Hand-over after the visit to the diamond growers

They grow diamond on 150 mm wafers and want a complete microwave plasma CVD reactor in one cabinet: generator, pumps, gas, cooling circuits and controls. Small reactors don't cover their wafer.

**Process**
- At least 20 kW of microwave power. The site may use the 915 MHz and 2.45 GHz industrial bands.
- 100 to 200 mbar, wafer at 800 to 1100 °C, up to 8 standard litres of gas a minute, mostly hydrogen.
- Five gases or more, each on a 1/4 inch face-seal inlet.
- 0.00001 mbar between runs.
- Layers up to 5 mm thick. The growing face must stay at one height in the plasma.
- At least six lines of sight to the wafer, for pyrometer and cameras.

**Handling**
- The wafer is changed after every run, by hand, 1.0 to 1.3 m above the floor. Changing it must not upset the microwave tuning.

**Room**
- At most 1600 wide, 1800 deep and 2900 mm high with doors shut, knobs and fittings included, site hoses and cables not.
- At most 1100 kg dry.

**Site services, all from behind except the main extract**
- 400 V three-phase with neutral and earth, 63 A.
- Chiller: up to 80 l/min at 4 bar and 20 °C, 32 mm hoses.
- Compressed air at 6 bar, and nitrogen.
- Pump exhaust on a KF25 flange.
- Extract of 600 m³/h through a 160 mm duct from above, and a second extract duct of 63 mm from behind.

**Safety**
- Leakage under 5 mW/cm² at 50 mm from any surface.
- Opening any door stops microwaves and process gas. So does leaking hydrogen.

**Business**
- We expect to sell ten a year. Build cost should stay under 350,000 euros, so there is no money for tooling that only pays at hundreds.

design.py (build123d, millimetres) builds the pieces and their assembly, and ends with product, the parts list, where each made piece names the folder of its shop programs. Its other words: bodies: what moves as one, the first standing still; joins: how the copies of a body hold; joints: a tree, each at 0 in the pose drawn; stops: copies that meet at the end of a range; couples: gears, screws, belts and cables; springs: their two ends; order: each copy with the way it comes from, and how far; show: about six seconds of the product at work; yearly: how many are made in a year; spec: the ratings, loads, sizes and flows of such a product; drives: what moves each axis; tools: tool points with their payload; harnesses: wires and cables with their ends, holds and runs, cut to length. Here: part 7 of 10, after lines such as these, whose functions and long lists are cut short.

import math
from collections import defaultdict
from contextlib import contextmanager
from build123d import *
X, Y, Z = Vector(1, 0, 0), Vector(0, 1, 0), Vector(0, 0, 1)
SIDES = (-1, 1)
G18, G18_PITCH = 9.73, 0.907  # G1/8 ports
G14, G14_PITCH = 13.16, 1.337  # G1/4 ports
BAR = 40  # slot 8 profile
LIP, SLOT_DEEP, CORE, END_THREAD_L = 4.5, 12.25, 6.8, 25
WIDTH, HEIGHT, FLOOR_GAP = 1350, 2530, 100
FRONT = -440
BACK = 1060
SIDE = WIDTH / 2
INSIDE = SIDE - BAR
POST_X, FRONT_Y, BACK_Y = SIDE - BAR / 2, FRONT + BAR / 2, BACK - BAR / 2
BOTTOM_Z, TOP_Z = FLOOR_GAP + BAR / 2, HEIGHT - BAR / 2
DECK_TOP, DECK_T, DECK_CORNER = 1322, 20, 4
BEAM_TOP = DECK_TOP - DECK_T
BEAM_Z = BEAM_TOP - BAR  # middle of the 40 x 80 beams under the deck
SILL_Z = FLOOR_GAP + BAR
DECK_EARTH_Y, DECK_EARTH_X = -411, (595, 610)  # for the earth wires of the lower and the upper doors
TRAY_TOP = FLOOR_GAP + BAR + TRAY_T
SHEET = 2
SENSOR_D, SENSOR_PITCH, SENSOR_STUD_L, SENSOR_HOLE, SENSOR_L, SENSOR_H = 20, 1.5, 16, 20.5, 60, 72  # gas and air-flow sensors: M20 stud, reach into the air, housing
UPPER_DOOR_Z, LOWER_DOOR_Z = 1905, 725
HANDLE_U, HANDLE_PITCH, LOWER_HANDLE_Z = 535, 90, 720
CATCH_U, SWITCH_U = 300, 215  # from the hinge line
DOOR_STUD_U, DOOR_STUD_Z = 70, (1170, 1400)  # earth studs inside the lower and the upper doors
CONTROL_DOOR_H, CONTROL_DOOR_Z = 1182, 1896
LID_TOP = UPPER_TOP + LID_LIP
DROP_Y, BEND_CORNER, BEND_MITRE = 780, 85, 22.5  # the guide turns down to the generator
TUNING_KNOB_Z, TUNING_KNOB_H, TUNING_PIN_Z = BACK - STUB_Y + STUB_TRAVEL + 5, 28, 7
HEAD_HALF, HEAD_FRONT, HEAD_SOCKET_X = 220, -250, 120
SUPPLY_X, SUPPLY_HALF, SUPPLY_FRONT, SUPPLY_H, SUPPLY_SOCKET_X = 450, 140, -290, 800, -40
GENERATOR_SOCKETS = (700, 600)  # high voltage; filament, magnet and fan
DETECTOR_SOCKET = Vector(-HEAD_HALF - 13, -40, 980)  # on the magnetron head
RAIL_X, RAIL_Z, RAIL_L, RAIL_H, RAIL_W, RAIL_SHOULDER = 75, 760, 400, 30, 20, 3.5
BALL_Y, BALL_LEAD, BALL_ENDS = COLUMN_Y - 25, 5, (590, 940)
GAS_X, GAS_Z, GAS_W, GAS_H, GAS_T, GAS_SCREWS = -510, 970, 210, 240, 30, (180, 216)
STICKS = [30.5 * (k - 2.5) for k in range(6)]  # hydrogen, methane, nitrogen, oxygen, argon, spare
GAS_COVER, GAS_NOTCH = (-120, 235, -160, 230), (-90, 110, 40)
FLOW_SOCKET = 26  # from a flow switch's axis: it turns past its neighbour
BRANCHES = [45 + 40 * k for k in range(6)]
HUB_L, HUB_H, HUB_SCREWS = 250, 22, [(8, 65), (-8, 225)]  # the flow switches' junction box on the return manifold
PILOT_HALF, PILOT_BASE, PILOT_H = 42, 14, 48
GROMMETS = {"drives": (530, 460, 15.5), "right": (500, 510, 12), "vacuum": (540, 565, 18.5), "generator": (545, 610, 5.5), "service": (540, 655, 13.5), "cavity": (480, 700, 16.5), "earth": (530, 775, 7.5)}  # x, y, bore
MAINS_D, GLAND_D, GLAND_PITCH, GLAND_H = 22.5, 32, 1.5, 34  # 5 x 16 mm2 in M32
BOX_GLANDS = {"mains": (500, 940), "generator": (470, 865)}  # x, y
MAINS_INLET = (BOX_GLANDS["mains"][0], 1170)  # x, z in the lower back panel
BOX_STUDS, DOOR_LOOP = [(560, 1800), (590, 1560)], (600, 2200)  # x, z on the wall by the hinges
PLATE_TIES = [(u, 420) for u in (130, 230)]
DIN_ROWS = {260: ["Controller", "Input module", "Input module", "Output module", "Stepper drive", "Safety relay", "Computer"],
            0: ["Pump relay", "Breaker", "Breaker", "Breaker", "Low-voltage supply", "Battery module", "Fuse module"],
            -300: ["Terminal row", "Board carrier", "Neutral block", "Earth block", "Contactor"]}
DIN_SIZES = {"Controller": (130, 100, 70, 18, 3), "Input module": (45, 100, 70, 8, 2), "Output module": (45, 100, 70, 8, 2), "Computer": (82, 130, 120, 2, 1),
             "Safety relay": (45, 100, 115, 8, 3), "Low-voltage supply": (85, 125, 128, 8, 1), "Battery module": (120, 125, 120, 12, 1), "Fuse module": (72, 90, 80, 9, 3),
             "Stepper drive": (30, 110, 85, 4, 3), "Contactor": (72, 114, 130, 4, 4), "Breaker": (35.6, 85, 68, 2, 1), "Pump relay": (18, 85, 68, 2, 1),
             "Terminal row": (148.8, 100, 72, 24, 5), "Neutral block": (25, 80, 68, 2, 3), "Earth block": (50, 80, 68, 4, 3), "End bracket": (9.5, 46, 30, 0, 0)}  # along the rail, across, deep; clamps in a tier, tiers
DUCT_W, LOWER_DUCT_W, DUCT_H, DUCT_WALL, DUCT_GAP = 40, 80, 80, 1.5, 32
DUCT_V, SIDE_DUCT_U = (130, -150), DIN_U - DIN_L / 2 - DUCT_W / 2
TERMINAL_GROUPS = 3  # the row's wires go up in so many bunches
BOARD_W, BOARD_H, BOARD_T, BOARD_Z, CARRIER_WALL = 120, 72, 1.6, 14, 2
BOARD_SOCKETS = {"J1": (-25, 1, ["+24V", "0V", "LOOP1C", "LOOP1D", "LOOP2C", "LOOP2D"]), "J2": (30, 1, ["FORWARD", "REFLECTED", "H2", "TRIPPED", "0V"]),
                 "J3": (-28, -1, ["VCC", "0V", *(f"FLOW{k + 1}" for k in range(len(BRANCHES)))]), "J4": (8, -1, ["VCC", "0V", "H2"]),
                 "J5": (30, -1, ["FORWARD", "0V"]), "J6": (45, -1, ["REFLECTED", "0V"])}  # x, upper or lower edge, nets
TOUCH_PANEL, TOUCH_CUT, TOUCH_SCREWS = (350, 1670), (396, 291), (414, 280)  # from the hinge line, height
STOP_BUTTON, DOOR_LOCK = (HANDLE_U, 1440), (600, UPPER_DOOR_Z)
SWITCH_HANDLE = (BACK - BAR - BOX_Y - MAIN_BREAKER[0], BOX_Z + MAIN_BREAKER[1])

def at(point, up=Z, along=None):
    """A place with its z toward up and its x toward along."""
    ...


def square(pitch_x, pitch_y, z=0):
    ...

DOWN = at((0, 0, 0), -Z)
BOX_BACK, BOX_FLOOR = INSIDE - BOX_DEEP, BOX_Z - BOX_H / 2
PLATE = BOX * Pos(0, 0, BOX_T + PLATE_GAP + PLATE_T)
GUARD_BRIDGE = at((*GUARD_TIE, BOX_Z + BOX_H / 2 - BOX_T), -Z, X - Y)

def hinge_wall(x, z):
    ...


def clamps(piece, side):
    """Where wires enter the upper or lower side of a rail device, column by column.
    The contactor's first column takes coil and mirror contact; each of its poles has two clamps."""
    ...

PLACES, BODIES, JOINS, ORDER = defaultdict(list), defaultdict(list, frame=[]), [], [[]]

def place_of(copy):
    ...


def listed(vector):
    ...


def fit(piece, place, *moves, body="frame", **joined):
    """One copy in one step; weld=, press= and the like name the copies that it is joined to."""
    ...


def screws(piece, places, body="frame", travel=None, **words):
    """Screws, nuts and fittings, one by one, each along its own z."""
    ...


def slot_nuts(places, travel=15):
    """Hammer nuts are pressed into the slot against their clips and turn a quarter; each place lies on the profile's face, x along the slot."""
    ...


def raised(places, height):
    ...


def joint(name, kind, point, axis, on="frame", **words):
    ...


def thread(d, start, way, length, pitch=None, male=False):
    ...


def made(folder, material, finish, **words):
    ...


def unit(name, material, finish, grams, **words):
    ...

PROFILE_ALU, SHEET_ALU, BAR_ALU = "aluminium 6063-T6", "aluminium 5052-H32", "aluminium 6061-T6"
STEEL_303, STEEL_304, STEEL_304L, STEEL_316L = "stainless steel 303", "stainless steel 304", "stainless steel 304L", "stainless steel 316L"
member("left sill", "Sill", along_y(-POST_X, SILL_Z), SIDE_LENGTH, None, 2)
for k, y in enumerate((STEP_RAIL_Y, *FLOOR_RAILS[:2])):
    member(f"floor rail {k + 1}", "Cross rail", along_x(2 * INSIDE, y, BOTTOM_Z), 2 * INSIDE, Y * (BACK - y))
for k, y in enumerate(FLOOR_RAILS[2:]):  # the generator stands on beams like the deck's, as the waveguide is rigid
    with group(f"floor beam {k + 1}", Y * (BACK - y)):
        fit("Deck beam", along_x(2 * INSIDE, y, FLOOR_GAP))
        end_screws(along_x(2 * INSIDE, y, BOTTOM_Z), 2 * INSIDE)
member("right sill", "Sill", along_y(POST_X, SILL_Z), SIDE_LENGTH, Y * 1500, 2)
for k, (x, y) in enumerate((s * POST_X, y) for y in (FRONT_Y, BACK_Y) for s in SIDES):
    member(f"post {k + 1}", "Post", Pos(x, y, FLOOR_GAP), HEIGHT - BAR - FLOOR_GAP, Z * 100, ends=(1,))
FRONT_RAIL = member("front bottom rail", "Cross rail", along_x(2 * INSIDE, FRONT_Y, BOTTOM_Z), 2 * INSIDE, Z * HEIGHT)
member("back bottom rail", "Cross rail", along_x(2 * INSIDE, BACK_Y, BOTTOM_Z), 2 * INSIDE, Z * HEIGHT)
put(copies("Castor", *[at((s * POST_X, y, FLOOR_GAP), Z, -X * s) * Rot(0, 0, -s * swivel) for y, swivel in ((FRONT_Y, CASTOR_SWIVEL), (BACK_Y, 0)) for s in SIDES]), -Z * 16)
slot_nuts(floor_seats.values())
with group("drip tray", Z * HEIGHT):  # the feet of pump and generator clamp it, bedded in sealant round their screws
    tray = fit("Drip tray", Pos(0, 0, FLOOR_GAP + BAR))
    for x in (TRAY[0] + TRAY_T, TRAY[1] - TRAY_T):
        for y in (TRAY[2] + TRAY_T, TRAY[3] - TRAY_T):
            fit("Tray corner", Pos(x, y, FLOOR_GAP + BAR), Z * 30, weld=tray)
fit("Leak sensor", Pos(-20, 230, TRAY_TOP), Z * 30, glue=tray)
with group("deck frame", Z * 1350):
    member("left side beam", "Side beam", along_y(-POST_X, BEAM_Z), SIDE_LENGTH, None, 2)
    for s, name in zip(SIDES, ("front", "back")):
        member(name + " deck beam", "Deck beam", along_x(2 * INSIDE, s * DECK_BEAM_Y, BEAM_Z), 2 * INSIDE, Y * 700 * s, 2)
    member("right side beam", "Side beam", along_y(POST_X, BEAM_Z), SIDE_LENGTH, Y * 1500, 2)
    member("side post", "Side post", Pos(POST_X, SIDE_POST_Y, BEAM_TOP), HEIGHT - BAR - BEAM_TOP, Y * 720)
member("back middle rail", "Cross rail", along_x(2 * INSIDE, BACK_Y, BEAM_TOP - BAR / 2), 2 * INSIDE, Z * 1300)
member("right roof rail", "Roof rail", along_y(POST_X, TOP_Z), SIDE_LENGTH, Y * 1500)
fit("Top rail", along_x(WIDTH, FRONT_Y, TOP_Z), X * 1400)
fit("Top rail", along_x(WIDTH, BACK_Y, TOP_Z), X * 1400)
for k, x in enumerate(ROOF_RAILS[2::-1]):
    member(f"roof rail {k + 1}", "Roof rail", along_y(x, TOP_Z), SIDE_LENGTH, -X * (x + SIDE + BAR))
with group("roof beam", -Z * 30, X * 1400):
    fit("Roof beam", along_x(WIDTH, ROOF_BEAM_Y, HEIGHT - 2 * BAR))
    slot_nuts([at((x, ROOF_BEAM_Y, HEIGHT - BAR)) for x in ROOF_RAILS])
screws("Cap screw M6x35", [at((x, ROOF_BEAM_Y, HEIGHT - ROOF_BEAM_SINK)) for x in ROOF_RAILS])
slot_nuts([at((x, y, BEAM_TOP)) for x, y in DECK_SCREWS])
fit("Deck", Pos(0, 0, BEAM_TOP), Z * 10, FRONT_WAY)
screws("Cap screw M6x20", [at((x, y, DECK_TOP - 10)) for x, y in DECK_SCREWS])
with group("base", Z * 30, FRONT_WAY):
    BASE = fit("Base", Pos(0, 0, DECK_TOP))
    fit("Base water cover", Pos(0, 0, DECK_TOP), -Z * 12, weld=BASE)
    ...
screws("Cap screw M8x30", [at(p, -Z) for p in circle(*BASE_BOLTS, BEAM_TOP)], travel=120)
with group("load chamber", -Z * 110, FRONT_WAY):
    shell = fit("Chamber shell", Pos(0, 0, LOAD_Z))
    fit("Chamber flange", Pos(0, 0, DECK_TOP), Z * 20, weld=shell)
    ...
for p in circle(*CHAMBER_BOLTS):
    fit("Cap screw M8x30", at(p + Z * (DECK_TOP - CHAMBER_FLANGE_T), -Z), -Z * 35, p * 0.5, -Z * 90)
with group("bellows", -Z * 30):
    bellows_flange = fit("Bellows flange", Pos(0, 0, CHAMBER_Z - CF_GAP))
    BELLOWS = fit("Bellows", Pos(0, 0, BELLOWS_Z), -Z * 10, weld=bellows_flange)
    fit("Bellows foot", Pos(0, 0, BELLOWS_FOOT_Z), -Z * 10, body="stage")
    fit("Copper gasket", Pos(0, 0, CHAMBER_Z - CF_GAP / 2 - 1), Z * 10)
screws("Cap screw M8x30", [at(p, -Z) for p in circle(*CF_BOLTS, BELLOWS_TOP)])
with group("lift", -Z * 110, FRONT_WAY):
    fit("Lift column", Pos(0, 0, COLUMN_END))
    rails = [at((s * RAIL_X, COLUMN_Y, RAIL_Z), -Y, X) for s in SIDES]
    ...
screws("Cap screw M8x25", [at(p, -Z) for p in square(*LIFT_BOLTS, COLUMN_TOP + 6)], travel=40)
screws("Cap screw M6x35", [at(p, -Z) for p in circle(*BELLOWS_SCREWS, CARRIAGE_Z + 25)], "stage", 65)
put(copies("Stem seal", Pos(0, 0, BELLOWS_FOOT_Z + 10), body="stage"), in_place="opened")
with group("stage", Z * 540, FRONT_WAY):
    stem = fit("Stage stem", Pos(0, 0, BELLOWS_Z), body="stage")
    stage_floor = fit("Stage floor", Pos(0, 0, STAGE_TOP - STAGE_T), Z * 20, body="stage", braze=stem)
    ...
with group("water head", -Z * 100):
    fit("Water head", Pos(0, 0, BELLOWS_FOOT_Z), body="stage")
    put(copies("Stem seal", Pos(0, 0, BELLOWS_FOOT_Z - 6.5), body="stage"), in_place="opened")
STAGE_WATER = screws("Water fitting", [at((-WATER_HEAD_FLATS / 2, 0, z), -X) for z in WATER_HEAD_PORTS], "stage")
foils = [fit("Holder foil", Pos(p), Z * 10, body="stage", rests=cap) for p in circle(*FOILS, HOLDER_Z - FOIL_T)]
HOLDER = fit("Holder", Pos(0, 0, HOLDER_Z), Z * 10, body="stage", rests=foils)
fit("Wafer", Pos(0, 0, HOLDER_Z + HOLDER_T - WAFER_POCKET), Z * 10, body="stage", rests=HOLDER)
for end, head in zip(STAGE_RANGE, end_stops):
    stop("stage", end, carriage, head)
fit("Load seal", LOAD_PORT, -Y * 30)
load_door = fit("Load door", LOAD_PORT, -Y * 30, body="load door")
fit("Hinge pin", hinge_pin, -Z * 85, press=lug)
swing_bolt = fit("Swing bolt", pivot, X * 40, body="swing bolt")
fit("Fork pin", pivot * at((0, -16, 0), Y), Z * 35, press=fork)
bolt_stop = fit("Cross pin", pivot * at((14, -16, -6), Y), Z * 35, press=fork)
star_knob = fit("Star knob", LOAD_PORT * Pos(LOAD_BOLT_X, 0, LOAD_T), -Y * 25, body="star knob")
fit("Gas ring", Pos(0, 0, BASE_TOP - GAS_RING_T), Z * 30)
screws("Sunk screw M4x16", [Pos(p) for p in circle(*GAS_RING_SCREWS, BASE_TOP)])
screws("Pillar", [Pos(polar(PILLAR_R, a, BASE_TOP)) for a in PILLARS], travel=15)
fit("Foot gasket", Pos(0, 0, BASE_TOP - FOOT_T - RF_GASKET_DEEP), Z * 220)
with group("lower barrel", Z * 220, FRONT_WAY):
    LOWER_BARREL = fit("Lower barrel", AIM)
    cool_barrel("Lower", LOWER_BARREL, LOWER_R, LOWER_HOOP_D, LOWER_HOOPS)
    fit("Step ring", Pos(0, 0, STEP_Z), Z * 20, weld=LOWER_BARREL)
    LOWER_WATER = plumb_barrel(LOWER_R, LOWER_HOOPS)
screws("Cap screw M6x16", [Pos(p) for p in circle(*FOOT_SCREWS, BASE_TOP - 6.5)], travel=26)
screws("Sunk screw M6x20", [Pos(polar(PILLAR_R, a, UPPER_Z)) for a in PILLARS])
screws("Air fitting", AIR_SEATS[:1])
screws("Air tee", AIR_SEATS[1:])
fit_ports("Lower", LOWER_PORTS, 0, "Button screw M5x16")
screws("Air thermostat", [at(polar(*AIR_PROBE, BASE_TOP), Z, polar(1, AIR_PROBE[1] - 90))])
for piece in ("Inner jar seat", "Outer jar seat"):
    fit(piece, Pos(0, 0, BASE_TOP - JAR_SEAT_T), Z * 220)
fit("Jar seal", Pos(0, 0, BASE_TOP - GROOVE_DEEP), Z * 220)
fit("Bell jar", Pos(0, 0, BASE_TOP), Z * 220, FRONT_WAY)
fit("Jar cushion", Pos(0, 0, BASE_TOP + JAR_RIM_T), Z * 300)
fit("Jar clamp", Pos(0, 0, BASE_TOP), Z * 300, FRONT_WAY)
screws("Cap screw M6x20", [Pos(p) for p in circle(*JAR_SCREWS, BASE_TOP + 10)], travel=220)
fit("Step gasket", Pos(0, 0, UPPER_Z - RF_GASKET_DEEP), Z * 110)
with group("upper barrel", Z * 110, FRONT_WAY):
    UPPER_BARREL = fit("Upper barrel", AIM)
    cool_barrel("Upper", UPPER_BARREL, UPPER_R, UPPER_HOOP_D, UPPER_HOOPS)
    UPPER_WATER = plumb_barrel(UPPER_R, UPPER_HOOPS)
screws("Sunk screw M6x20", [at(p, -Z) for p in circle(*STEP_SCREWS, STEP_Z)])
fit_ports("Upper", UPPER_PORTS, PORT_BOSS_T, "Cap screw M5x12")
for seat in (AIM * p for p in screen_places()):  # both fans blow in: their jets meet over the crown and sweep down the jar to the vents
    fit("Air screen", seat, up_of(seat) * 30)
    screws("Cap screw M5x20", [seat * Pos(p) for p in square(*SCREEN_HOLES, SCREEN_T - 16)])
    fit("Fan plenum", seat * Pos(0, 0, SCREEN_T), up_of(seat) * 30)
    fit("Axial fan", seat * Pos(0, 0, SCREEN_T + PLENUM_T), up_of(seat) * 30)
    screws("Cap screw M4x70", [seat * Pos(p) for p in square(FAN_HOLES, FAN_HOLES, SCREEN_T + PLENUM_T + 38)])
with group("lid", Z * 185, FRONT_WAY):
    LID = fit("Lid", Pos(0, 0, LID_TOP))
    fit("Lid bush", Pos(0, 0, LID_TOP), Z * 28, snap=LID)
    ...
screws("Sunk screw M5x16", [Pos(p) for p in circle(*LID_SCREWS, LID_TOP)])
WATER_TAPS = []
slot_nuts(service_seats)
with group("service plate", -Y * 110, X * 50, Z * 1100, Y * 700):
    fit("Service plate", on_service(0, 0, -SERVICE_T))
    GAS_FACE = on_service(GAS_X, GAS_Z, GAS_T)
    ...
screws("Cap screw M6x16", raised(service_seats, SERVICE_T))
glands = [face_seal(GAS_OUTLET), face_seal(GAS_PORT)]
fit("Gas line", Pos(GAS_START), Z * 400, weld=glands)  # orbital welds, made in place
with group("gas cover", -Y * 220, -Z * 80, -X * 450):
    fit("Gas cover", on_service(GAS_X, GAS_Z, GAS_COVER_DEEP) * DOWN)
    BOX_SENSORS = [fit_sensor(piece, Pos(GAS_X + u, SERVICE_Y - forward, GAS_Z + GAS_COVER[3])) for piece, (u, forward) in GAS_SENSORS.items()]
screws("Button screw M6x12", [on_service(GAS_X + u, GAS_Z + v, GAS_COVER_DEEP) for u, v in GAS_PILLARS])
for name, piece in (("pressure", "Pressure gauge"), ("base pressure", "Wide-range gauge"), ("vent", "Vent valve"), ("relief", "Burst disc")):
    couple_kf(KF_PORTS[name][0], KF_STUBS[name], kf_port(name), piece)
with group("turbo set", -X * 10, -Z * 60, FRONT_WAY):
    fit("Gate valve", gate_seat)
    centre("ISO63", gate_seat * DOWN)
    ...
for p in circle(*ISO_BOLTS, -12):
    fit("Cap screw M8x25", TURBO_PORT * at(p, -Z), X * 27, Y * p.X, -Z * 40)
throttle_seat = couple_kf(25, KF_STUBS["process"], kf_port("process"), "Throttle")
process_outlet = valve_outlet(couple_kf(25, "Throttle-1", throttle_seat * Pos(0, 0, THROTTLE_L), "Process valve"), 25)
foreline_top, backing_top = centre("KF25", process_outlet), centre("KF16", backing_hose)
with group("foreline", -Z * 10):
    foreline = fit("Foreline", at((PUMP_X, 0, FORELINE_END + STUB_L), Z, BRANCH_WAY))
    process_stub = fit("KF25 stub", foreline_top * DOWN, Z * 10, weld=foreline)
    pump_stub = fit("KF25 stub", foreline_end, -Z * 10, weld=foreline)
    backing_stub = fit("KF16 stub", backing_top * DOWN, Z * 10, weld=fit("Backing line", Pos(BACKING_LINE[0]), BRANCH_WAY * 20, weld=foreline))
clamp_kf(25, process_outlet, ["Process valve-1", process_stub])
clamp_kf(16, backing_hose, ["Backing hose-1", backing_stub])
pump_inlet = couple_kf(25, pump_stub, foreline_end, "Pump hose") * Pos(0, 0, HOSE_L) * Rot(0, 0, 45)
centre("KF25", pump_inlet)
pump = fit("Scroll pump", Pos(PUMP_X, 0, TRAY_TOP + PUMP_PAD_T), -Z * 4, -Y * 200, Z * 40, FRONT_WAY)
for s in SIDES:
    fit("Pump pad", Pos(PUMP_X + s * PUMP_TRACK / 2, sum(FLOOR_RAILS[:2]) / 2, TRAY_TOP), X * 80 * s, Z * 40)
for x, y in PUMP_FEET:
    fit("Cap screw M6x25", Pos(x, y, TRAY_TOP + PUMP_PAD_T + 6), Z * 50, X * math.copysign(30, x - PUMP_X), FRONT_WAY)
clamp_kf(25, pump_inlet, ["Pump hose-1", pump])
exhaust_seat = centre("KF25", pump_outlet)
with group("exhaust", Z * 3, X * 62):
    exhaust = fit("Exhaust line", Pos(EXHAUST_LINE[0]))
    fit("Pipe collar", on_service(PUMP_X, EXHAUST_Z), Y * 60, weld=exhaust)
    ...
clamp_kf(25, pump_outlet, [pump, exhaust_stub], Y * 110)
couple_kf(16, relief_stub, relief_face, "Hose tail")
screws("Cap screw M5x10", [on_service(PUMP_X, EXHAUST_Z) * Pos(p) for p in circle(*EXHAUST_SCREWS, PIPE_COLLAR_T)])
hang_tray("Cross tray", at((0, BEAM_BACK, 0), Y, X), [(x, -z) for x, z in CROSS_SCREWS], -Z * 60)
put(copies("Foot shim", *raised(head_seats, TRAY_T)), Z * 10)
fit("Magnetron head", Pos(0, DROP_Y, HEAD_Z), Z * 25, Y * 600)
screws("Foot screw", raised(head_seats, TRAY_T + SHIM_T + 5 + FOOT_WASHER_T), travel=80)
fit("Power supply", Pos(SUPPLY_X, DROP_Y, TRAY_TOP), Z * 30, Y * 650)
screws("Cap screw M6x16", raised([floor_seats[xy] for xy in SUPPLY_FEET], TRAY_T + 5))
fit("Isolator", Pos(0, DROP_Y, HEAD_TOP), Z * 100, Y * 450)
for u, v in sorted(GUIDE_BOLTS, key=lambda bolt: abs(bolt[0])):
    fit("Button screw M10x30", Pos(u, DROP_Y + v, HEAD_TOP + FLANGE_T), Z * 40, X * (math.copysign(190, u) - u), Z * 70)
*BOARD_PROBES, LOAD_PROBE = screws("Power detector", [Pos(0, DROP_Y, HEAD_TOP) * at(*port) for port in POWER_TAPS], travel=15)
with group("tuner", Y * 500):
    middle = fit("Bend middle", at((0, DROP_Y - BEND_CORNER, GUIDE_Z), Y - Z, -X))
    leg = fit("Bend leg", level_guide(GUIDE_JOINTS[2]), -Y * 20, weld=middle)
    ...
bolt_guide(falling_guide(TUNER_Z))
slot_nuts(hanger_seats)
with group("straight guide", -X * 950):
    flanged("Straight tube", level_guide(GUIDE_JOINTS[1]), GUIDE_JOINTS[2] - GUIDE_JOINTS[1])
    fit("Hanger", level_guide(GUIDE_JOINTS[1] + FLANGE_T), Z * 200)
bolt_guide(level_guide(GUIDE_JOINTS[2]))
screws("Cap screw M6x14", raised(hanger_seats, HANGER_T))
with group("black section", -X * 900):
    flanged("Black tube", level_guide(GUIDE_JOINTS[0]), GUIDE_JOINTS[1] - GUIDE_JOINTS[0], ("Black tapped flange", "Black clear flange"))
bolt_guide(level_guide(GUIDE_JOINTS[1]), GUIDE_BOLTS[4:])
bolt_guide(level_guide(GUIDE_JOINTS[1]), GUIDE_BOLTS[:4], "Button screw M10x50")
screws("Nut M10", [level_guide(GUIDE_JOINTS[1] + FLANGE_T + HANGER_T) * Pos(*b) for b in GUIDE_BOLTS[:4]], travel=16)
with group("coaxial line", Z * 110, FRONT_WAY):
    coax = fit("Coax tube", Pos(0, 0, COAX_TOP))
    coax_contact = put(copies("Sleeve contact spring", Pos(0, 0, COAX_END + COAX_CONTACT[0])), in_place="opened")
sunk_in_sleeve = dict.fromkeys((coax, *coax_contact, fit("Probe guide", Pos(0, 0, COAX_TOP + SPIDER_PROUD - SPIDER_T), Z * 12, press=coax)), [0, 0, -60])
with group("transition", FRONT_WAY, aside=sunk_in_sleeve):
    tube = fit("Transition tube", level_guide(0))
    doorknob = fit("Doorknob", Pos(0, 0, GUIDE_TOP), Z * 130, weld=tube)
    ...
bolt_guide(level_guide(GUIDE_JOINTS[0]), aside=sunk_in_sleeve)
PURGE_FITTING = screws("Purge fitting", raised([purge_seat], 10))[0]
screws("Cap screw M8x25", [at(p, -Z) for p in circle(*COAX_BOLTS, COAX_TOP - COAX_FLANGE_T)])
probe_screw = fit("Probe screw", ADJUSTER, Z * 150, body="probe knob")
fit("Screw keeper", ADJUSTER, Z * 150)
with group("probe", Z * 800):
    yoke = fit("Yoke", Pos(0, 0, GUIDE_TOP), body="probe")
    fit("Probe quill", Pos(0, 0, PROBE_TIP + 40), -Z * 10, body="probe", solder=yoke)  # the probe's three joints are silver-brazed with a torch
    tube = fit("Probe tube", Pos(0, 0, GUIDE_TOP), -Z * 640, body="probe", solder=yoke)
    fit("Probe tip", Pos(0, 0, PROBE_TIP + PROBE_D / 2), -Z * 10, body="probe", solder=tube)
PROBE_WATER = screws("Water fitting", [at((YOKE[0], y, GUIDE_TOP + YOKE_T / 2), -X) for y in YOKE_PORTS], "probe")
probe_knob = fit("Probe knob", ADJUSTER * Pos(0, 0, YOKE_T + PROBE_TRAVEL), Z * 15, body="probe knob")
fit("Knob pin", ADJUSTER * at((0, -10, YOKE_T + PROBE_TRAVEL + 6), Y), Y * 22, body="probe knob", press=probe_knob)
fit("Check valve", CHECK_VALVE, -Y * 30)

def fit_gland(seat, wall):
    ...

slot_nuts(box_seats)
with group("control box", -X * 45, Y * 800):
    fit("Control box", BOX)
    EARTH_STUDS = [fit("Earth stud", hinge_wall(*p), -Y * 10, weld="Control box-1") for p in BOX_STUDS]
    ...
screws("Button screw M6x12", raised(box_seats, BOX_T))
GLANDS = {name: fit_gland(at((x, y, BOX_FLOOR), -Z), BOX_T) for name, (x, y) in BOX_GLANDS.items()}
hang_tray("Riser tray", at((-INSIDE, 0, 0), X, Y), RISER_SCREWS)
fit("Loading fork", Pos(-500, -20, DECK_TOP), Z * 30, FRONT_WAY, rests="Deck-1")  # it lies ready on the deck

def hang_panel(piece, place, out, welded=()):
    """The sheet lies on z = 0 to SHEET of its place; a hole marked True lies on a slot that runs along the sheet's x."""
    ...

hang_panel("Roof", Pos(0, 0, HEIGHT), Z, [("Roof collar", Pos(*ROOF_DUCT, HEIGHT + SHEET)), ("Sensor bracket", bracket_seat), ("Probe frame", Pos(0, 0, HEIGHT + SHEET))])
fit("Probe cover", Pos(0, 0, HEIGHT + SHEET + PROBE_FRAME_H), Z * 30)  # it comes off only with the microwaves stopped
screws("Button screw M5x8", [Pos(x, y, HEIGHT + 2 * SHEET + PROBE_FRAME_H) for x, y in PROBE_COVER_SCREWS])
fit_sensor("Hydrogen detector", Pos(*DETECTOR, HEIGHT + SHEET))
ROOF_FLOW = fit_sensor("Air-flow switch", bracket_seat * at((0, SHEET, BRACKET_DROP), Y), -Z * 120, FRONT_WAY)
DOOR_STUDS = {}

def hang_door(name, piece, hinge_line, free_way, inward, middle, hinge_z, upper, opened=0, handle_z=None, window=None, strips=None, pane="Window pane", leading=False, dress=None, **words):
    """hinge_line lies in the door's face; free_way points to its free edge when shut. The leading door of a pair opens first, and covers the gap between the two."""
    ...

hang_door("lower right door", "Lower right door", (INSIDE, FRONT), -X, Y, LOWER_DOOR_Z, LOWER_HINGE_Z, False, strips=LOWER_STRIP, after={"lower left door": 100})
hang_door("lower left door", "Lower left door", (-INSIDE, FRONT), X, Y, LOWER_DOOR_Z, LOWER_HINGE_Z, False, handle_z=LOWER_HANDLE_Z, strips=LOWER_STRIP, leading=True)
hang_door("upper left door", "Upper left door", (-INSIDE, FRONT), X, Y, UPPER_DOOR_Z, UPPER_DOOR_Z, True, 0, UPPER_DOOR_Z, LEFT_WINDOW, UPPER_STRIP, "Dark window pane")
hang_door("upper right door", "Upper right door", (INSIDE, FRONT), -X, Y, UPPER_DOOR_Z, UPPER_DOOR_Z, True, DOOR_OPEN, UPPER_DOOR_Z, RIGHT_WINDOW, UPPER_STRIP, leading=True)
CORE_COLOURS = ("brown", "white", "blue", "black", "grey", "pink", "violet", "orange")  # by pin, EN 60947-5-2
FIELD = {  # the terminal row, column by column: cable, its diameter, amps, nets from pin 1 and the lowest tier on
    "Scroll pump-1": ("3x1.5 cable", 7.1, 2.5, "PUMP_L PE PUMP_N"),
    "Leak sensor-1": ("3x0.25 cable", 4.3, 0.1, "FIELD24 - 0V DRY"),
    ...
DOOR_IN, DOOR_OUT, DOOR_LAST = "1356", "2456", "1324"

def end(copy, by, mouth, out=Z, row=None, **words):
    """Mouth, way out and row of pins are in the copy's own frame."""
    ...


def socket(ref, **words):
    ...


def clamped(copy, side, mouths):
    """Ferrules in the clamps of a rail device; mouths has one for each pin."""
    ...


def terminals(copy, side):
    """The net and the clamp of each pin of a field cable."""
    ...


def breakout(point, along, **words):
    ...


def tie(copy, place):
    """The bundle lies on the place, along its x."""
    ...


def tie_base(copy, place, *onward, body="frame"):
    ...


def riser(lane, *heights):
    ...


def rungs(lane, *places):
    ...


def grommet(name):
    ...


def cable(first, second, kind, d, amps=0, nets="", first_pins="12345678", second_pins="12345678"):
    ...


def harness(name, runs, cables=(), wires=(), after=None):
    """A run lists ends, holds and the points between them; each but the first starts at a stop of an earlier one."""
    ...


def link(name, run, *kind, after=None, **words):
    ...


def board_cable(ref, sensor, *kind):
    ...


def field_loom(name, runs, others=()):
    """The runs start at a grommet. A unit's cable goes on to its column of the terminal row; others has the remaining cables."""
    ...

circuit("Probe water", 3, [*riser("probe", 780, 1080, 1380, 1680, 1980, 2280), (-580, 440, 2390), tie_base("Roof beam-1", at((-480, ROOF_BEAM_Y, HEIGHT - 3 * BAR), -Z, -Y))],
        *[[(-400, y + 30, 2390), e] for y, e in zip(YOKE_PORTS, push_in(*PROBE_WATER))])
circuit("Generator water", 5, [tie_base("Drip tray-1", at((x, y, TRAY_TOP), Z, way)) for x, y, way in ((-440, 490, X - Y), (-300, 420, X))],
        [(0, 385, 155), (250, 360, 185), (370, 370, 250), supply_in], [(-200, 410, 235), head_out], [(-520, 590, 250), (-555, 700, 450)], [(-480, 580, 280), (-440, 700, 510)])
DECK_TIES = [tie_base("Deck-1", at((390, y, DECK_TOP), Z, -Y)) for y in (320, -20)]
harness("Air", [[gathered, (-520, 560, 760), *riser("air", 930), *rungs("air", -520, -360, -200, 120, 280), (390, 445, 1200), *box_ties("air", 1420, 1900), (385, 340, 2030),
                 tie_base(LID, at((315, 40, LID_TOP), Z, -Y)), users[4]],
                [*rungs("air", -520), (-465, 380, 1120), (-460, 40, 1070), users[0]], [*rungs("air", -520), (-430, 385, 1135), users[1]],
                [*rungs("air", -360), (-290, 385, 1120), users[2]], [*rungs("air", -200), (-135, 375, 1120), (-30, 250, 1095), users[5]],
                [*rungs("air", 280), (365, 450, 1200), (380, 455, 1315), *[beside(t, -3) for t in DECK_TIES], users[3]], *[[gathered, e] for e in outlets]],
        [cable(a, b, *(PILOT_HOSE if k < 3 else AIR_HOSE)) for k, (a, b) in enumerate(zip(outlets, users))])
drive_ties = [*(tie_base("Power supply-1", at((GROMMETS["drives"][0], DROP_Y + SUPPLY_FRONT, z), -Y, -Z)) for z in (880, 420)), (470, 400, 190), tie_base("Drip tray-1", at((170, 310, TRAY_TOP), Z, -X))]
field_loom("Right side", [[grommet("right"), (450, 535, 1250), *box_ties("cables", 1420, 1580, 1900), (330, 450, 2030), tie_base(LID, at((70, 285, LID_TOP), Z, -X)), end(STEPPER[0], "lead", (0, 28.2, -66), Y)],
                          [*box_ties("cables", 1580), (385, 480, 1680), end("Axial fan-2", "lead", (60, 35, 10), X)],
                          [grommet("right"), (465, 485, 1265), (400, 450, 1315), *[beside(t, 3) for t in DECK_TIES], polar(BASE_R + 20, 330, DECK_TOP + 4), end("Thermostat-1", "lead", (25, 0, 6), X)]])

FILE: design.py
field_loom("Generator control", [[grommet("generator"), end("Power supply-1", "D-sub 9", Vector(GROMMETS["generator"][:2]) + (-SUPPLY_X, -DROP_Y, SUPPLY_H))]])
for name, z, *kind in (("High voltage", GENERATOR_SOCKETS[0], "red screened silicone cable 20 kV", 12, 2.1), ("Filament and magnet", GENERATOR_SOCKETS[1], "screened cable of the generator", 11, 6)):
    link(name, [end("Power supply-1", "mould", (SUPPLY_SOCKET_X, SUPPLY_FRONT - 40, z), -Y), (265, 325, TRAY_TOP + z), end("Magnetron head-1", "mould", (HEAD_SOCKET_X, HEAD_FRONT - 40, z), -Y)], *kind)
link("Load detector", [end(LOAD_PROBE, "BNC", (0, 0, 58)), end("Magnetron head-1", "BNC", DETECTOR_SOCKET, -X)], "coax RG58", 5)

hub_plug, head_tie = end("Sensor hub-1", "M12 8", (HUB_H / 2, 0, 10 + HUB_L)), tie_base("Magnetron head-1", at((-HEAD_HALF, 620, 880), -X, -Z))
cover_tie = tie_base("Gas cover-1", at((GAS_X + 190, 830, GAS_Z + GAS_COVER[3]), Z, Y - X), -X * 100, Z * 100)
field_loom("Services", [[grommet("service"), (470, 540, 1180), (380, 440, 1150), *rungs("service", 280, -40, -200), (-290, 480, 1090), head_tie, (-275, 690, 740), (-295, 930, 680), end("Pilot valves-1", "M12 5", (104, -30, 8), X)],
                        [head_tie, (-245, 610, 480), (-360, 650, 335), hub_plug], [*rungs("service", -200), (-275, 500, 1170), (-265, 720, 1215), cover_tie],
                        *[[cover_tie, place_of(s).position + (0, -60, 110), end(s, "M12 4", (0, 0, SENSOR_H))] for s in BOX_SENSORS]], [board_cable("J3", hub_plug, "8x0.25 cable", 6.3, 0.3)])
for k, z in enumerate(BRANCHES):
    link(f"Flow switch {k + 1}", [end(WATER_TAPS[1][k], "M12 4", (-FLOW_SOCKET, 0, 40), -X), end("Sensor hub-1", "M12 4", (HUB_H + 3, 0, z), X)], "3x0.25 cable", 4.3, 0.05, f"VCC - 0V FLOW{k + 1}")
bus = [end("Pilot valves-1", "M12 4", (95, PILOT_HALF, 8), Y), *(end(f"Flow controller-{k}", "pluggable 3.81 4", (0, 0, 126), Z, Y) for k in range(len(STICKS), 0, -1))]
harness("Gas bus", [{"via": [a, *[(-415, 990, 825), (-410, 850, 870), (-415, 815, 945)] * (a is bus[0]), b], "cover": "twisted"} for a, b in zip(bus, bus[1:])], after="Gas line-1",
        wires=[(net, (a, k + 1), (b, k + 1), f"0.25 mm2 {CORE_COLOURS[k]}", 1) for a, b in zip(bus, bus[1:]) for k, net in enumerate(("GAS24", "BUS_A", "0V", "BUS_B"))])
detectors = [*(end(probe, "BNC", (0, 0, 58)) for probe in BOARD_PROBES), end("Hydrogen detector-1", "lead", (0, 7, -26), Y)]
roof_ties = [tie_base("Roof rail-4", at((-INSIDE, y, TOP_Z), X, -Y), -Z * 50) for y in (120, -190)]
roof_ties.append(tie_base("Roof-1", at((-540, -290, HEIGHT), -Z, X)))
field_loom("Left side", [[grommet("cavity"), (400, 560, 1190), *rungs("cavity", 280, -40, -360, -520), (-605, 440, 1215), *riser("cables", 1380, 1530, 1680, 1830, 2130, 2430), (-605, 400, 2500), *roof_ties, detectors[2]],
                         [roof_ties[0], (-520, 90, 2490), end(ROOF_FLOW, "M12 4", (0, 0, SENSOR_H))],
                         [*riser("cables", 1380), (-570, 380, 1420), tie_base("Deck-1", at((-470, 220, DECK_TOP), Z, X - Y)), end("Air thermostat-1", "lead", (0, 7, 8), Y)],
                         [roof_ties[-1], end("Door switch-3", "lead", (-15, -6.5, 18), -Y)],
                         [*riser("cables", 1530), (-540, 360, 1680), end("Axial fan-1", "lead", (-60, 35, 10), -X)],
                         [*riser("cables", 1680), (-520, 490, 1880), (-320, 550, 1935), end("Pyrometer-1", "M12 4", (0, 0, 152))],
                         [*riser("cables", 1830), (-540, 380, 1990), tie_base(LID, at((-295, 140, LID_TOP), Z, (1, -2, 0))), (-265, 40, 2115), end("Proximity switch-4", "M12 4", (0, 0, 60))],
                         [*rungs("cavity", 280), (130, 470, 1250), detectors[0]], [*riser("cables", 1380), (-520, 470, 1510), detectors[1]]],
           [*(board_cable(ref, e, "2x0.14 screened cable", 4, 0.01) for ref, e in zip(("J5", "J6"), detectors)), board_cable("J4", detectors[2], "3x0.25 screened cable", 5, 0.1)])


# The switches of the front doors lie in series: upper left, lower left, lower right, upper right. Channel 1 runs LOOP1A, DOOR1A, DOOR1B, DOOR1C, LOOP1B,
# and channel 2 LOOP2A, DOOR2A, DOOR2B, DOOR2C, LOOP2C. Their cables run in the slots of the frame
def down_post(s):
    sunk = (LIP + SLOT_DEEP) / 2
    corner = [(INSIDE - 155, 18), (INSIDE - 120, -sunk), (INSIDE - 35, -sunk), (INSIDE + sunk, 35)]
    return [(s * x, FRONT_Y, HEIGHT - BAR - z) for x, z in corner] + [(s * x, FRONT_Y, SILL_Z + z) for x, z in corner[::-1]]


switch_ends = [end(f"Door switch-{k + 1}", "lead", (-30, 0, 18), -X) for k in range(4)]
door_cable = FIELD["Door switch-3"][:3]
link("Left doors", [switch_ends[2], *down_post(-1), switch_ends[1]], *door_cable, "DOOR1A DOOR2A LOOP1B LOOP2C", DOOR_OUT, DOOR_IN, dressed=True)
link("Right doors", [switch_ends[3], *down_post(1), switch_ends[0]], *door_cable, "DOOR1C DOOR2C LOOP1B LOOP2C", DOOR_LAST, DOOR_OUT, dressed=True)
into_rail = [(INSIDE - SWITCH_U, FRONT + BAR + 12, SILL_Z + 18), (340, FRONT + BAR + 12, BOTTOM_Z), (300, FRONT + BAR + 12, BOTTOM_Z), (260, FRONT + BAR - 8, BOTTOM_Z)]
link("Lower doors", [end("Door switch-2", "lead", (0, 6.5, 18), Y), *[(-x, y, z) for x, y, z in into_rail], *into_rail[::-1], end("Door switch-1", "lead", (0, -6.5, 18), -Y)],
     *door_cable, "DOOR1B DOOR2B LOOP1B LOOP2C", DOOR_OUT, DOOR_IN, dressed=True)
for k, s in enumerate(SIDES):
    for z in (700, 1880):  # below and above the deck
        fit("Post slot cover", at((s * INSIDE, FRONT_Y, z), -X * s, Z), -X * 45 * s, snap=f"Post-{k + 1}")
fit("Rail slot cover", at((0, FRONT + BAR, BOTTOM_Z), Y), Y * 10, snap=FRONT_RAIL)

# Each front door has its own earth wire to the deck; the ring terminals lie on toothed washers
for upper, (level, up, face) in enumerate((("lower", -Z, BEAM_TOP), ("upper", Z, DECK_TOP))):
    for k, (side, s) in enumerate(zip(("left", "right"), SIDES)):
        screw = fit("Button screw M6x12", at((s * DECK_EARTH_X[upper], DECK_EARTH_Y, face), up, -X * s) * Pos(0, 0, SHEET), up * 110, Y * 150, X * s * 300)
        bond = [end(screw, "ring M6", (0, 0, -SHEET), X, Z, fitted_in_place=True), end(DOOR_STUDS[f"{level} {side} door"], "ring M6", (0, 0, 2), X, Z)]
        harness(f"{level.title()} door bond {k + 1}", [bond], wires=[("PE", (bond[0], 1), (bond[-1], 1), "4 mm2 flex green-yellow")])

# Wiring of the mounting plate: from, to, nets. A device of the middle row is wired from below unless "top" is said
PANEL_WIRES = {
    (16, 3): [*((source, f"Breaker-{k}", net) for k in (1, 2, 3) for source, net in (("Contactor-1 poles", f"L{k}"), ("Neutral block-1", "N"))), ("Earth block-1", "stud", "PE")],
    (6, 16): [("Low-voltage supply-1 top", "Battery module-1 top", "RAW24 0V"), ("Battery module-1", "Fuse module-1", "MAIN24 0V")],
    (1.5, 5): [("Breaker-1 top", "Pump relay-1 top", "FUSED_L"), ("Pump relay-1", "row 1", "PUMP_L"), ("Breaker-1 top", "row 1", "PUMP_N"), ("Breaker-2 top", "servo", "SERVO_L SERVO_N"),
               ("Breaker-3 top", "Low-voltage supply-1", "SUPPLY_L SUPPLY_N"), *(("Earth block-1", sink, "PE") for sink in ("servo", "Low-voltage supply-1", "row 1")),
               ("Fuse module-1", "row 1", "TURBO24 FIELD24 0V"), ("Fuse module-1", "row 2", "FIELD24 GAS24 0V"), ("Fuse module-1", "row 3", "FIELD24 0V"),
               ("Fuse module-1 top", "Safety relay-1", "RELAY24 0V"), ("Safety relay-1", "Stepper drive-1", "SAFE24"), ("Fuse module-1 top", "Stepper drive-1", "0V")],
    (0.75, 3): [("Stepper drive-1", "row 1", "A+ A- B+ B-"), ("Output module-1", "row 1", "FANS"), ("Output module-1", "row 3", "FANS"),
                *(("Fuse module-1 top", sink, "LOGIC24 0V") for sink in ("Controller-1", "Input module-1", "Input module-2", "Output module-1", "Computer-1"))],
    (0.5, 0.6): [("Fuse module-1", "J1", "+24V 0V"), *(("Fuse module-1", sink, "0V") for sink in ("Pump relay-1", "Contactor-1", "servo")),
                 ("Safety relay-1", "Contactor-1", "MW_ON MIRROR1 MIRROR2"), ("Safety relay-1", "servo", "SAFE24"), ("Safety relay-1", "row 2", "MW_ON GAS_ON"),
                 ("Safety relay-1", "row 3", "LOOP1A LOOP2A"), ("row 3", "row 1", "LOOP1B"), ("row 1", "J1", "LOOP1C"), ("row 3", "J1", "LOOP2C"), ("J1", "Safety relay-1", "LOOP1D LOOP2D"),
                 ("row 1", "Safety relay-1", "DRY FAN2_OK PUMPED"), ("row 2", "Safety relay-1", "STAGE_IN"), ("row 3", "Safety relay-1", "NO_H2 AIR_OK FAN1_OK"),
                 ("Output module-1", "Pump relay-1 top", "PUMP_ON"), ("Output module-1", "row 1", "TURBO_ON"), ("Output module-1", "row 2", "VENT"),
                 ("Controller-1", "Stepper drive-1", "STEP DIR"), ("Controller-1", "Safety relay-1", "RESET SAFE_OK"), ("row 1", "Controller-1", "AT_SPEED"),
                 ("row 2", "Controller-1", "DOWN UP GATE_SHUT GATE_OPEN"), ("row 3", "Controller-1", "HOME"), ("row 1", "Input module-1", "PRESSURE"), ("row 2", "Input module-1", "VACUUM"),
                 ("row 3", "Input module-1", "TEMPERATURE"), ("J2", "Input module-2", "FORWARD REFLECTED H2 TRIPPED 0V")],
    "bus": [("Controller-1", sink, "BUS_A BUS_B") for sink in ("servo", "row 1", "row 2")]}  # by mm2 and amps


def wire_panel():
    wires = [(size, net, a, b) for size, rows in PANEL_WIRES.items() for a, b, nets in rows for net in nets.split()]
    nets = defaultdict(list)
    for _, net, *pair in wires:
        for name in pair:
            nets[name].append(net)
    in_duct = lambda u, v, along=Y: breakout((PLATE * Pos(u, v, DUCT_H / 2)).position, along)
    ends, stubs = {}, defaultdict(list)
    for name in nets:
        if name in BOARD_SOCKETS:
            ends[name], mouth = socket(name), place_of("Interlock board-1") * Pos(BOARD_SOCKETS[name][0], BOARD_H / 2)
        elif name.startswith("row"):
            count = len(FIELD) // TERMINAL_GROUPS
            bridged = dict(pair for copy in list(FIELD)[count * (int(name[-1]) - 1):][:count] for pair in terminals(copy, 1).values())
            ends[name] = clamped("Terminal row-1", 1, dict(enumerate((bridged[net] for net in nets[name]), 1)))
            mouth = Pos(*ends[name]["at"])
        elif "-" in name:
            copy = name.removesuffix(" top").removesuffix(" poles")
            piece = copy.rpartition("-")[0]
            side = 1 if name != copy or piece in DIN_ROWS[min(DIN_ROWS)] else -1
            free = sorted(clamps(piece, side), key=lambda p: abs(p.X - DIN_SIZES[piece][0] / 2))
            middle = DIN_SIZES[piece][0] / 2
            if piece == "Contactor":  # each tap has the second clamp of its own pole
                free = list(power_clamps(side, 0).values()) if name != copy else clamps(piece, side)[:4]
                middle = free[1].X
            ends[name], mouth = clamped(copy, side, dict(enumerate(free[:len(nets[name])], 1))), place_of(copy) * Pos(middle, free[0].Y)
        else:
            continue
        u, v, _ = (PLATE.inverse() * mouth).position
        stubs[min(DUCT_V, key=lambda duct: abs(duct - v))].append((round(u), ends[name]))
    ends["servo"], ends["stud"] = end("Servo drive-1", f"pluggable 5.08 {len(nets['servo'])}", (0, 71, 70), Y, Z), end(EARTH_STUDS[0], "ring M6", (0, 0, 2), -X, Z, after="@mounting plate")
    upper, lower = DUCT_V
    places = {v: [u for u in sorted(u for u, _ in stubs[v]) if not any(0 < u - other < DUCT_GAP / 3 for other, _ in stubs[v])] for v in DUCT_V}
    places[upper].pop()  # the last bunch is the end of the trunk
    corner = in_duct(SIDE_DUCT_U, lower, Z)
    runs = [{"via": [corner, in_duct(SIDE_DUCT_U, upper)["at"], in_duct(places[upper][0], upper)], "in": "Side duct-1"},
            *({"via": [corner, stop], "dressed": True} for stop in (in_duct(places[lower][0], lower), ends["servo"]))]
    for duct, v in zip(("Upper duct-1", "Lower duct-1"), DUCT_V):
        runs.append({"via": [in_duct(u, v) for u in places[v]], "in": duct})
        runs += [{"via": [in_duct(min(places[v], key=lambda p: abs(p - u)), v), stop], "dressed": True} for u, stop in stubs[v]]
    runs.append([in_duct(places[lower][-1], lower), ends["stud"]])
    used = defaultdict(int)

    def pin(name, net):
        used[name] += 1
        return ends[name], BOARD_SOCKETS[name][2].index(net) + 1 if name in BOARD_SOCKETS else used[name]

    colour = lambda net: "green-yellow" if net == "PE" else "light blue" if net == "N" or net.endswith("_N") else "black" if net in ("L1", "L2", "L3") or net.endswith("_L") else "blue"
    singles = [(net, pin(a, net), pin(b, net), f"{size[0]} mm2 {colour(net)}", size[1] * (net != "PE")) for size, net, a, b in wires if size != "bus"]
    pairs = [cable(ends[a], ends[b], "2x0.25 screened cable", 4.6) | {"cores": [[net, str(pin(a, net)[1]), str(pin(b, net)[1]), shade, 0.05] for net, shade in zip(pair.split(), CORE_COLOURS)]}
             for a, b, pair in PANEL_WIRES["bus"]]
    harness("Mounting plate", runs, pairs, singles, "Servo drive-1")


def power_clamps(side, which=1):
    """One of the two clamps of each pole, from L1 to L3."""
    return dict(enumerate(clamps("Contactor", side)[4 + which::2], 1))


def breaker_clamps(side):
    return clamped("Main breaker-1", side, {k + 1: Vector(25 * (k - 1), side * 51, 50) for k in range(3)})


def power_cable(name, outside, gland, phases, earths, d, amps):
    """Its jacket ends above the gland; three cores go on to the clamps in phases, the others each to their own block."""
    x, y = BOX_GLANDS[gland]
    stripped = breakout((x, y, BOX_FLOOR + 60), Z, by="strip")
    earths = {net: clamped(BLOCKS[net] + "-1", -1, {1: clamps(BLOCKS[net], -1)[k]}) for net, k in earths.items()}
    cores = [*((net, colour, amps, (phases[0], k + 1)) for k, (net, colour) in enumerate(zip(phases[1:], ("brown", "black", "grey")))),
             *((net, *(("blue", 3) if net == "N" else ("green-yellow", 0)), (clamp, 1)) for net, clamp in earths.items())]
    harness(name, [[*outside, breakout((x, y, BOX_FLOOR - GLAND_H / 2), Z, by=GLANDS[gland]), stripped], [stripped, phases[0]],
                   *([stripped, (x + 15, (y + clamp["at"][1]) / 2, BOX_FLOOR + 140), clamp] for clamp in earths.values())],
            [cable(outside[0], stripped, f"{len(cores)}x16 cable", d) | {"cores": [[net, str(k + 1), str(k + 1), colour, load] for k, (net, colour, load, _) in enumerate(cores)]}],
            [(net, (stripped, k + 1), clamp, f"16 mm2 {colour}", load) for k, (net, colour, load, clamp) in enumerate(cores)])


wire_panel()
BLOCKS = {"N": "Neutral block", "PE": "Earth block"}  # all clamps of one block are one potential
switched = [breaker_clamps(1), clamped("Contactor-1", 1, power_clamps(1))]
harness("Contactor feed", [switched], wires=[(f"L{k}", (switched[0], k), (switched[1], k), "16 mm2 black", 52) for k in (1, 2, 3)])
power_cable("Generator feed", [end("Power supply-1", "mould", Vector(BOX_GLANDS["generator"]) + (-SUPPLY_X, -DROP_Y, SUPPLY_H + 50 + GLAND_H))], "generator",
            (clamped("Contactor-1", -1, power_clamps(-1)), "T1", "T2", "T3"), {"PE": 9}, 20.3, 47)
link("Ethernet", [end("Controller-1", "RJ45", (100, 30, 60), Y), (510, 700, 2280), end("Computer-1", "RJ45", (20, 65, 70), Y)], "Cat6 patch cable", 5.5)
link("Box fan", [end("Axial fan-3", "lead", (35, -60, 28), -Y), clamped("Output module-1", 1, dict(zip((1, 3), clamps("Output module", 1))))], "2x0.5 cable", 5, 0.85, "FANS - 0V")
frame_earth = at((INSIDE, GROMMETS["earth"][1] + 70, BEAM_Z - BAR / 2), -X, Y)
slot_nuts([frame_earth])
bond = [clamped("Earth block-1", -1, {1: clamps("Earth block", -1)[0]}), grommet("earth"),
        end(screws("Button screw M6x12", raised([frame_earth], SHEET))[0], "ring M6", (0, 0, -SHEET), -X, Z, fitted_in_place=True)]  # on a toothed washer
harness("Frame bond", [bond], wires=[("PE", (bond[0], 1), (bond[-1], 1), "16 mm2 green-yellow")])
hang_panel("Lower back panel", at((0, BACK + SHEET, 0), -Y, X), Y)
inlet = Vector(MAINS_INLET[0], BACK + SHEET, MAINS_INLET[1])
power_cable("Mains", [{"by": "open", "at": listed(inlet + Y * (GLAND_H + 30)), "out": listed(-Y)}, breakout(inlet + Y * GLAND_H / 2, -Y, by=fit_gland(at(inlet, Y), SHEET))], "mains",
            (breaker_clamps(-1), "SITE1", "SITE2", "SITE3"), {"N": 5, "PE": 5}, MAINS_D, 52)

# Control door
EARTH_NUTS, DOOR_TIES = screws("Nut M6", raised(map(place_of, EARTH_STUDS), 3)), []


def dress_control_door(name, door, on, out):
    fit("Touch panel", on(*TOUCH_PANEL) * DOWN, out * 70, body=name)
    screws("Cap screw M4x8", [on(*TOUCH_PANEL, SHEET) * Pos(p) for p in square(*TOUCH_SCREWS)], name)
    fit("Stop button", on(*STOP_BUTTON) * DOWN, out * 20, body=name)
    fit("Contact block", on(*STOP_BUTTON, SHEET), -out * 20, body=name)
    fit("Switch handle", on(*SWITCH_HANDLE) * DOWN, out * 20, body=name)
    fit("Lock housing", on(*DOOR_LOCK) * DOWN, out * 20, body=name)
    screws("Ring nut", [on(*p, SHEET) for p in (SWITCH_HANDLE, DOOR_LOCK)], name, 20)
    fit("Lock cam", on(*DOOR_LOCK) * DOWN * Rot(0, 0, 90), -out * 30, body="door lock")
    DOOR_TIES.extend(tie_base(door, on(u, z, SHEET) * Rot(0, 0, turn), body=name) for u, z, turn in ((DOOR_STUD_U, 1880, 90), (120, 1580, 90), (330, 1480, 0)))


hang_door("control door", "Control door", (SIDE, BACK - BAR), -Y, -X, CONTROL_DOOR_Z, UPPER_DOOR_Z, True, handle_z=UPPER_DOOR_Z, dress=dress_control_door, after={"door lock": 0})

joint("door lock", "hinge", PLACES["Lock cam"][0].position, X, "control door", holds_by=["Lock housing-1", "Lock cam-1"])
plate_ties = [tie("Mounting plate-1", PLATE * Pos(*p)) for p in PLATE_TIES]
stop_loop, guard_loop = [clamped("Safety relay-1", 1, dict(enumerate(clamps("Safety relay", 1)[k::3][:4], 1))) for k in (0, 14)]
usb = [end("Computer-1", "USB-C", (20, 65, 45), Y), end("Touch panel-1", "USB-C", (0.5 - TOUCH_CUT[0] / 2, 0, -30), -X)]
contacts, guard = end("Contact block-1", "screw", (-15, 0, 30), -X, Y, pitch=8), end("Door switch-5", "lead", (-30, 0, 18), -X)
harness("Control door", [[stop_loop, *plate_ties, (520, 1000, 2310), tie("Control box-1", hinge_wall(*DOOR_LOOP)), (600, 940, 2030), *DOOR_TIES, contacts],
                         [plate_ties[0], guard_loop], [plate_ties[1], usb[0]], [plate_ties[1], (490, 990, 2400), tie("Control box-1", GUARD_BRIDGE), guard], [DOOR_TIES[0], usb[1]]],
        [cable(stop_loop, contacts, "4x0.34 flex cable", 5.2, 0.1, "STOP1A STOP1B STOP2A STOP2B"), cable(guard_loop, guard, "4x0.25 cable", 4.7, 0.1, "GUARD1A GUARD1B GUARD2A GUARD2B"),
         cable(*usb, "USB cable", 4.5, 1.3)])
bond = [end(EARTH_STUDS[1], "ring M6", (0, 0, 2), -X, Z), (600, 950, 1480), end(DOOR_STUDS["control door"], "ring M6", (0, 0, 2), Y, Z)]
harness("Door bond", [bond], wires=[("PE", (bond[0], 1), (bond[-1], 1), "6 mm2 flex green-yellow")], after=EARTH_NUTS[0])

# The remaining panels close the cabinet
for piece, s in (("Upper left panel", -1), ("Lower side panel", -1), ("Upper right panel", 1), ("Lower side panel", 1)):
    hang_panel(piece, at((s * (SIDE + SHEET / 2) - SHEET / 2, 0, 0), X, Y), X * s)
hang_panel("Upper back panel", at((0, BACK + SHEET, 0), -Y, X), Y)
for k, seat in enumerate(raised(stub_seats, TUNING_KNOB_Z)):
    knob = fit("Tuning knob", seat, Y * 25, body=f"stub {k + 1}")
    fit("Cross pin", seat * at((0, -16, TUNING_PIN_Z), Y), Z * 35, body=f"stub {k + 1}", press=knob)


# ---- What each piece is made of, or bought as ----

def profile_piece(folder):
    return made(folder, PROFILE_ALU, "aluminium")


def sheet_piece(folder):
    return made(folder, SHEET_ALU, "aluminium")


def plate_piece(folder, finish="aluminium", **words):
    return made(folder, BAR_ALU, finish, **words)


def vacuum_piece(folder):
    return made(folder, STEEL_304L, "stainless")


def stud(d, length, pitch=None):
    """A male thread under a shoulder on z = 0."""
    return [thread(d, (0, 0, 0), -Z, length, pitch, True)]


def tapped(d, mouths, way, length):
    return [thread(d, mouth, way, length) for mouth in mouths]


def o_ring(bore, cord):
    return unit(f"FKM O-ring {bore:.4g} x {cord}, 75 Shore A", "rubber FKM", "black rubber", round(0.0046 * (bore + cord) * cord ** 2, 1))


def contact_strip(height, grams):
    return unit(f"silver-plated contact finger strip, {height} wide", "beryllium copper", "silver", grams, flexible=True)


def spacer_bolt(length):
    return unit(f"hexagon spacer bolt M5 x {length}, male and female", STEEL_304, "stainless", round(0.43 * length), threads=stud(5, 8) + tapped(5, [Z * length], -Z, 10))


def fitting(name, grams, threads):
    return unit(name, "brass", "nickel", grams, threads=threads)


HINGE = "profile hinge 48 x 64, five knuckles, 180 degrees"
LATCH = "quarter-turn cam latch M22 with double-bit insert and friction brake"
LINEAR_GUIDE = f"linear guide size 20, rail {RAIL_L} long, one sealed runner with grease nipple"
BALL_SCREW = f"ball screw 16 x {BALL_LEAD} with flanged nut and wipers, ends machined for BK12 and BF12"
FIXED_SUPPORT, FREE_SUPPORT = "fixed bearing unit BK12", "floating bearing unit BF12"
SERVO_MOTOR = "servo motor 230 V 400 W, 1.27 N m, frame 60, with encoder and 24 V holding brake"
STEPPER_MOTOR = "stepper motor NEMA 23, 24 V 3 A, 1.9 N m"
G14_STUD, G18_STUD = stud(G14, 7, G14_PITCH), stud(G18, 7, G18_PITCH)
SENSOR_STUD = stud(SENSOR_D, SENSOR_STUD_L, SENSOR_PITCH)

PIECES = {
    # Frame, panels and doors
    "Post": profile_piece("post"),
    "Top rail": profile_piece("top_rail"),
    "Cross rail": profile_piece("cross_rail"),
    "Sill": profile_piece("sill"),
    "Side beam": profile_piece("side_beam"),
    "Deck beam": profile_piece("deck_beam"),
    "Side post": profile_piece("side_post"),
    "Roof rail": profile_piece("roof_rail"),
    "Roof beam": profile_piece("roof_beam"),
    "Deck": made("deck", "aluminium tooling plate", "aluminium"),
    "Drip tray": sheet_piece("drip_tray"),
    "Tray corner": plate_piece("tray_corner"),
    "Leak sensor": unit("optical water leak sensor 24 V 0.5 W, self-adhesive, with lead", "ABS", "white plastic", 20),
    "Roof": sheet_piece("roof"),
    "Probe frame": plate_piece("probe_frame"),
    "Probe cover": sheet_piece("probe_cover"),
    "Upper left panel": sheet_piece("upper_left_panel"),
    "Upper right panel": sheet_piece("upper_right_panel"),
    "Lower side panel": sheet_piece("lower_side_panel"),
    "Upper back panel": sheet_piece("upper_back_panel"),
    "Lower back panel": sheet_piece("lower_back_panel"),
    "Upper left door": sheet_piece("upper_left_door"),
    "Upper right door": sheet_piece("upper_right_door"),
    "Lower left door": sheet_piece("lower_left_door"),
    "Lower right door": sheet_piece("lower_right_door"),
    "Lap strip": sheet_piece("lap_strip"),
    "Short lap strip": sheet_piece("short_lap_strip"),
    "Upper edge strip": sheet_piece("upper_edge_strip"),
    "Lower edge strip": sheet_piece("lower_edge_strip"),
    "Upper cover strip": sheet_piece("upper_cover_strip"),
    "Lower cover strip": sheet_piece("lower_cover_strip"),
    "Top strip": sheet_piece("top_strip"),
    "Upper hinge strip": sheet_piece("upper_hinge_strip"),
    "Lower hinge strip": sheet_piece("lower_hinge_strip"),
    "Hinge packer": sheet_piece("hinge_packer"),
    "Window frame": sheet_piece("window_frame"),
    "Door pad": sheet_piece("door_pad"),
    "Hinge bar": made("hinge_bar", STEEL_304, "stainless"),
    "Castor": unit("levelling castor, wheel 63, stem M12, 500 kg", "aluminium", "aluminium", 900, threads=[thread(12, (0, 0, 0), Z, 14, male=True)]),
    "Hammer nut": unit("quarter-turn T-nut M6 with retaining clip, for groove 8", "mild steel", "zinc steel", 4.8, threads=tapped(6, [Z * (2.2 - LIP)], -Z, 7.2)),
    "Hinge fixed leaf": unit(HINGE, "zinc", "zinc steel", 70),
    "Hinge door leaf": unit(HINGE, "zinc", "zinc steel", 58),
    "Handle": unit("bow handle, 90 centres, M6 inserts", "PA6-GF30", "black plastic", 50, threads=tapped(6, [Y * s * HANDLE_PITCH / 2 for s in SIDES], Z, 12)),
    "Window pane": unit("shielding window 124 x 124 x 3 with laminated copper mesh", "glass", "clear", 115),
    "Dark window pane": unit("shielding window 124 x 124 x 3 of dark filter glass with laminated copper mesh", "glass", "#463e39 plastic", 115),
    "Strike": unit("strike plate 42 x 18 for a magnetic catch", "mild steel", "zinc steel", 22),
    "Switch key": unit("coded actuator 44 x 18 for a safety switch", "PBT-GF30", "red plastic", 8),
    "Door catch": unit("magnetic catch for slot 8 profile, 40 N", "PA6-GF30", "black plastic", 38),
    "Door switch": unit("coded safety door switch for slot 8 profile, 24 V, two contacts and two through terminals", "PBT-GF30", "red plastic", 40),
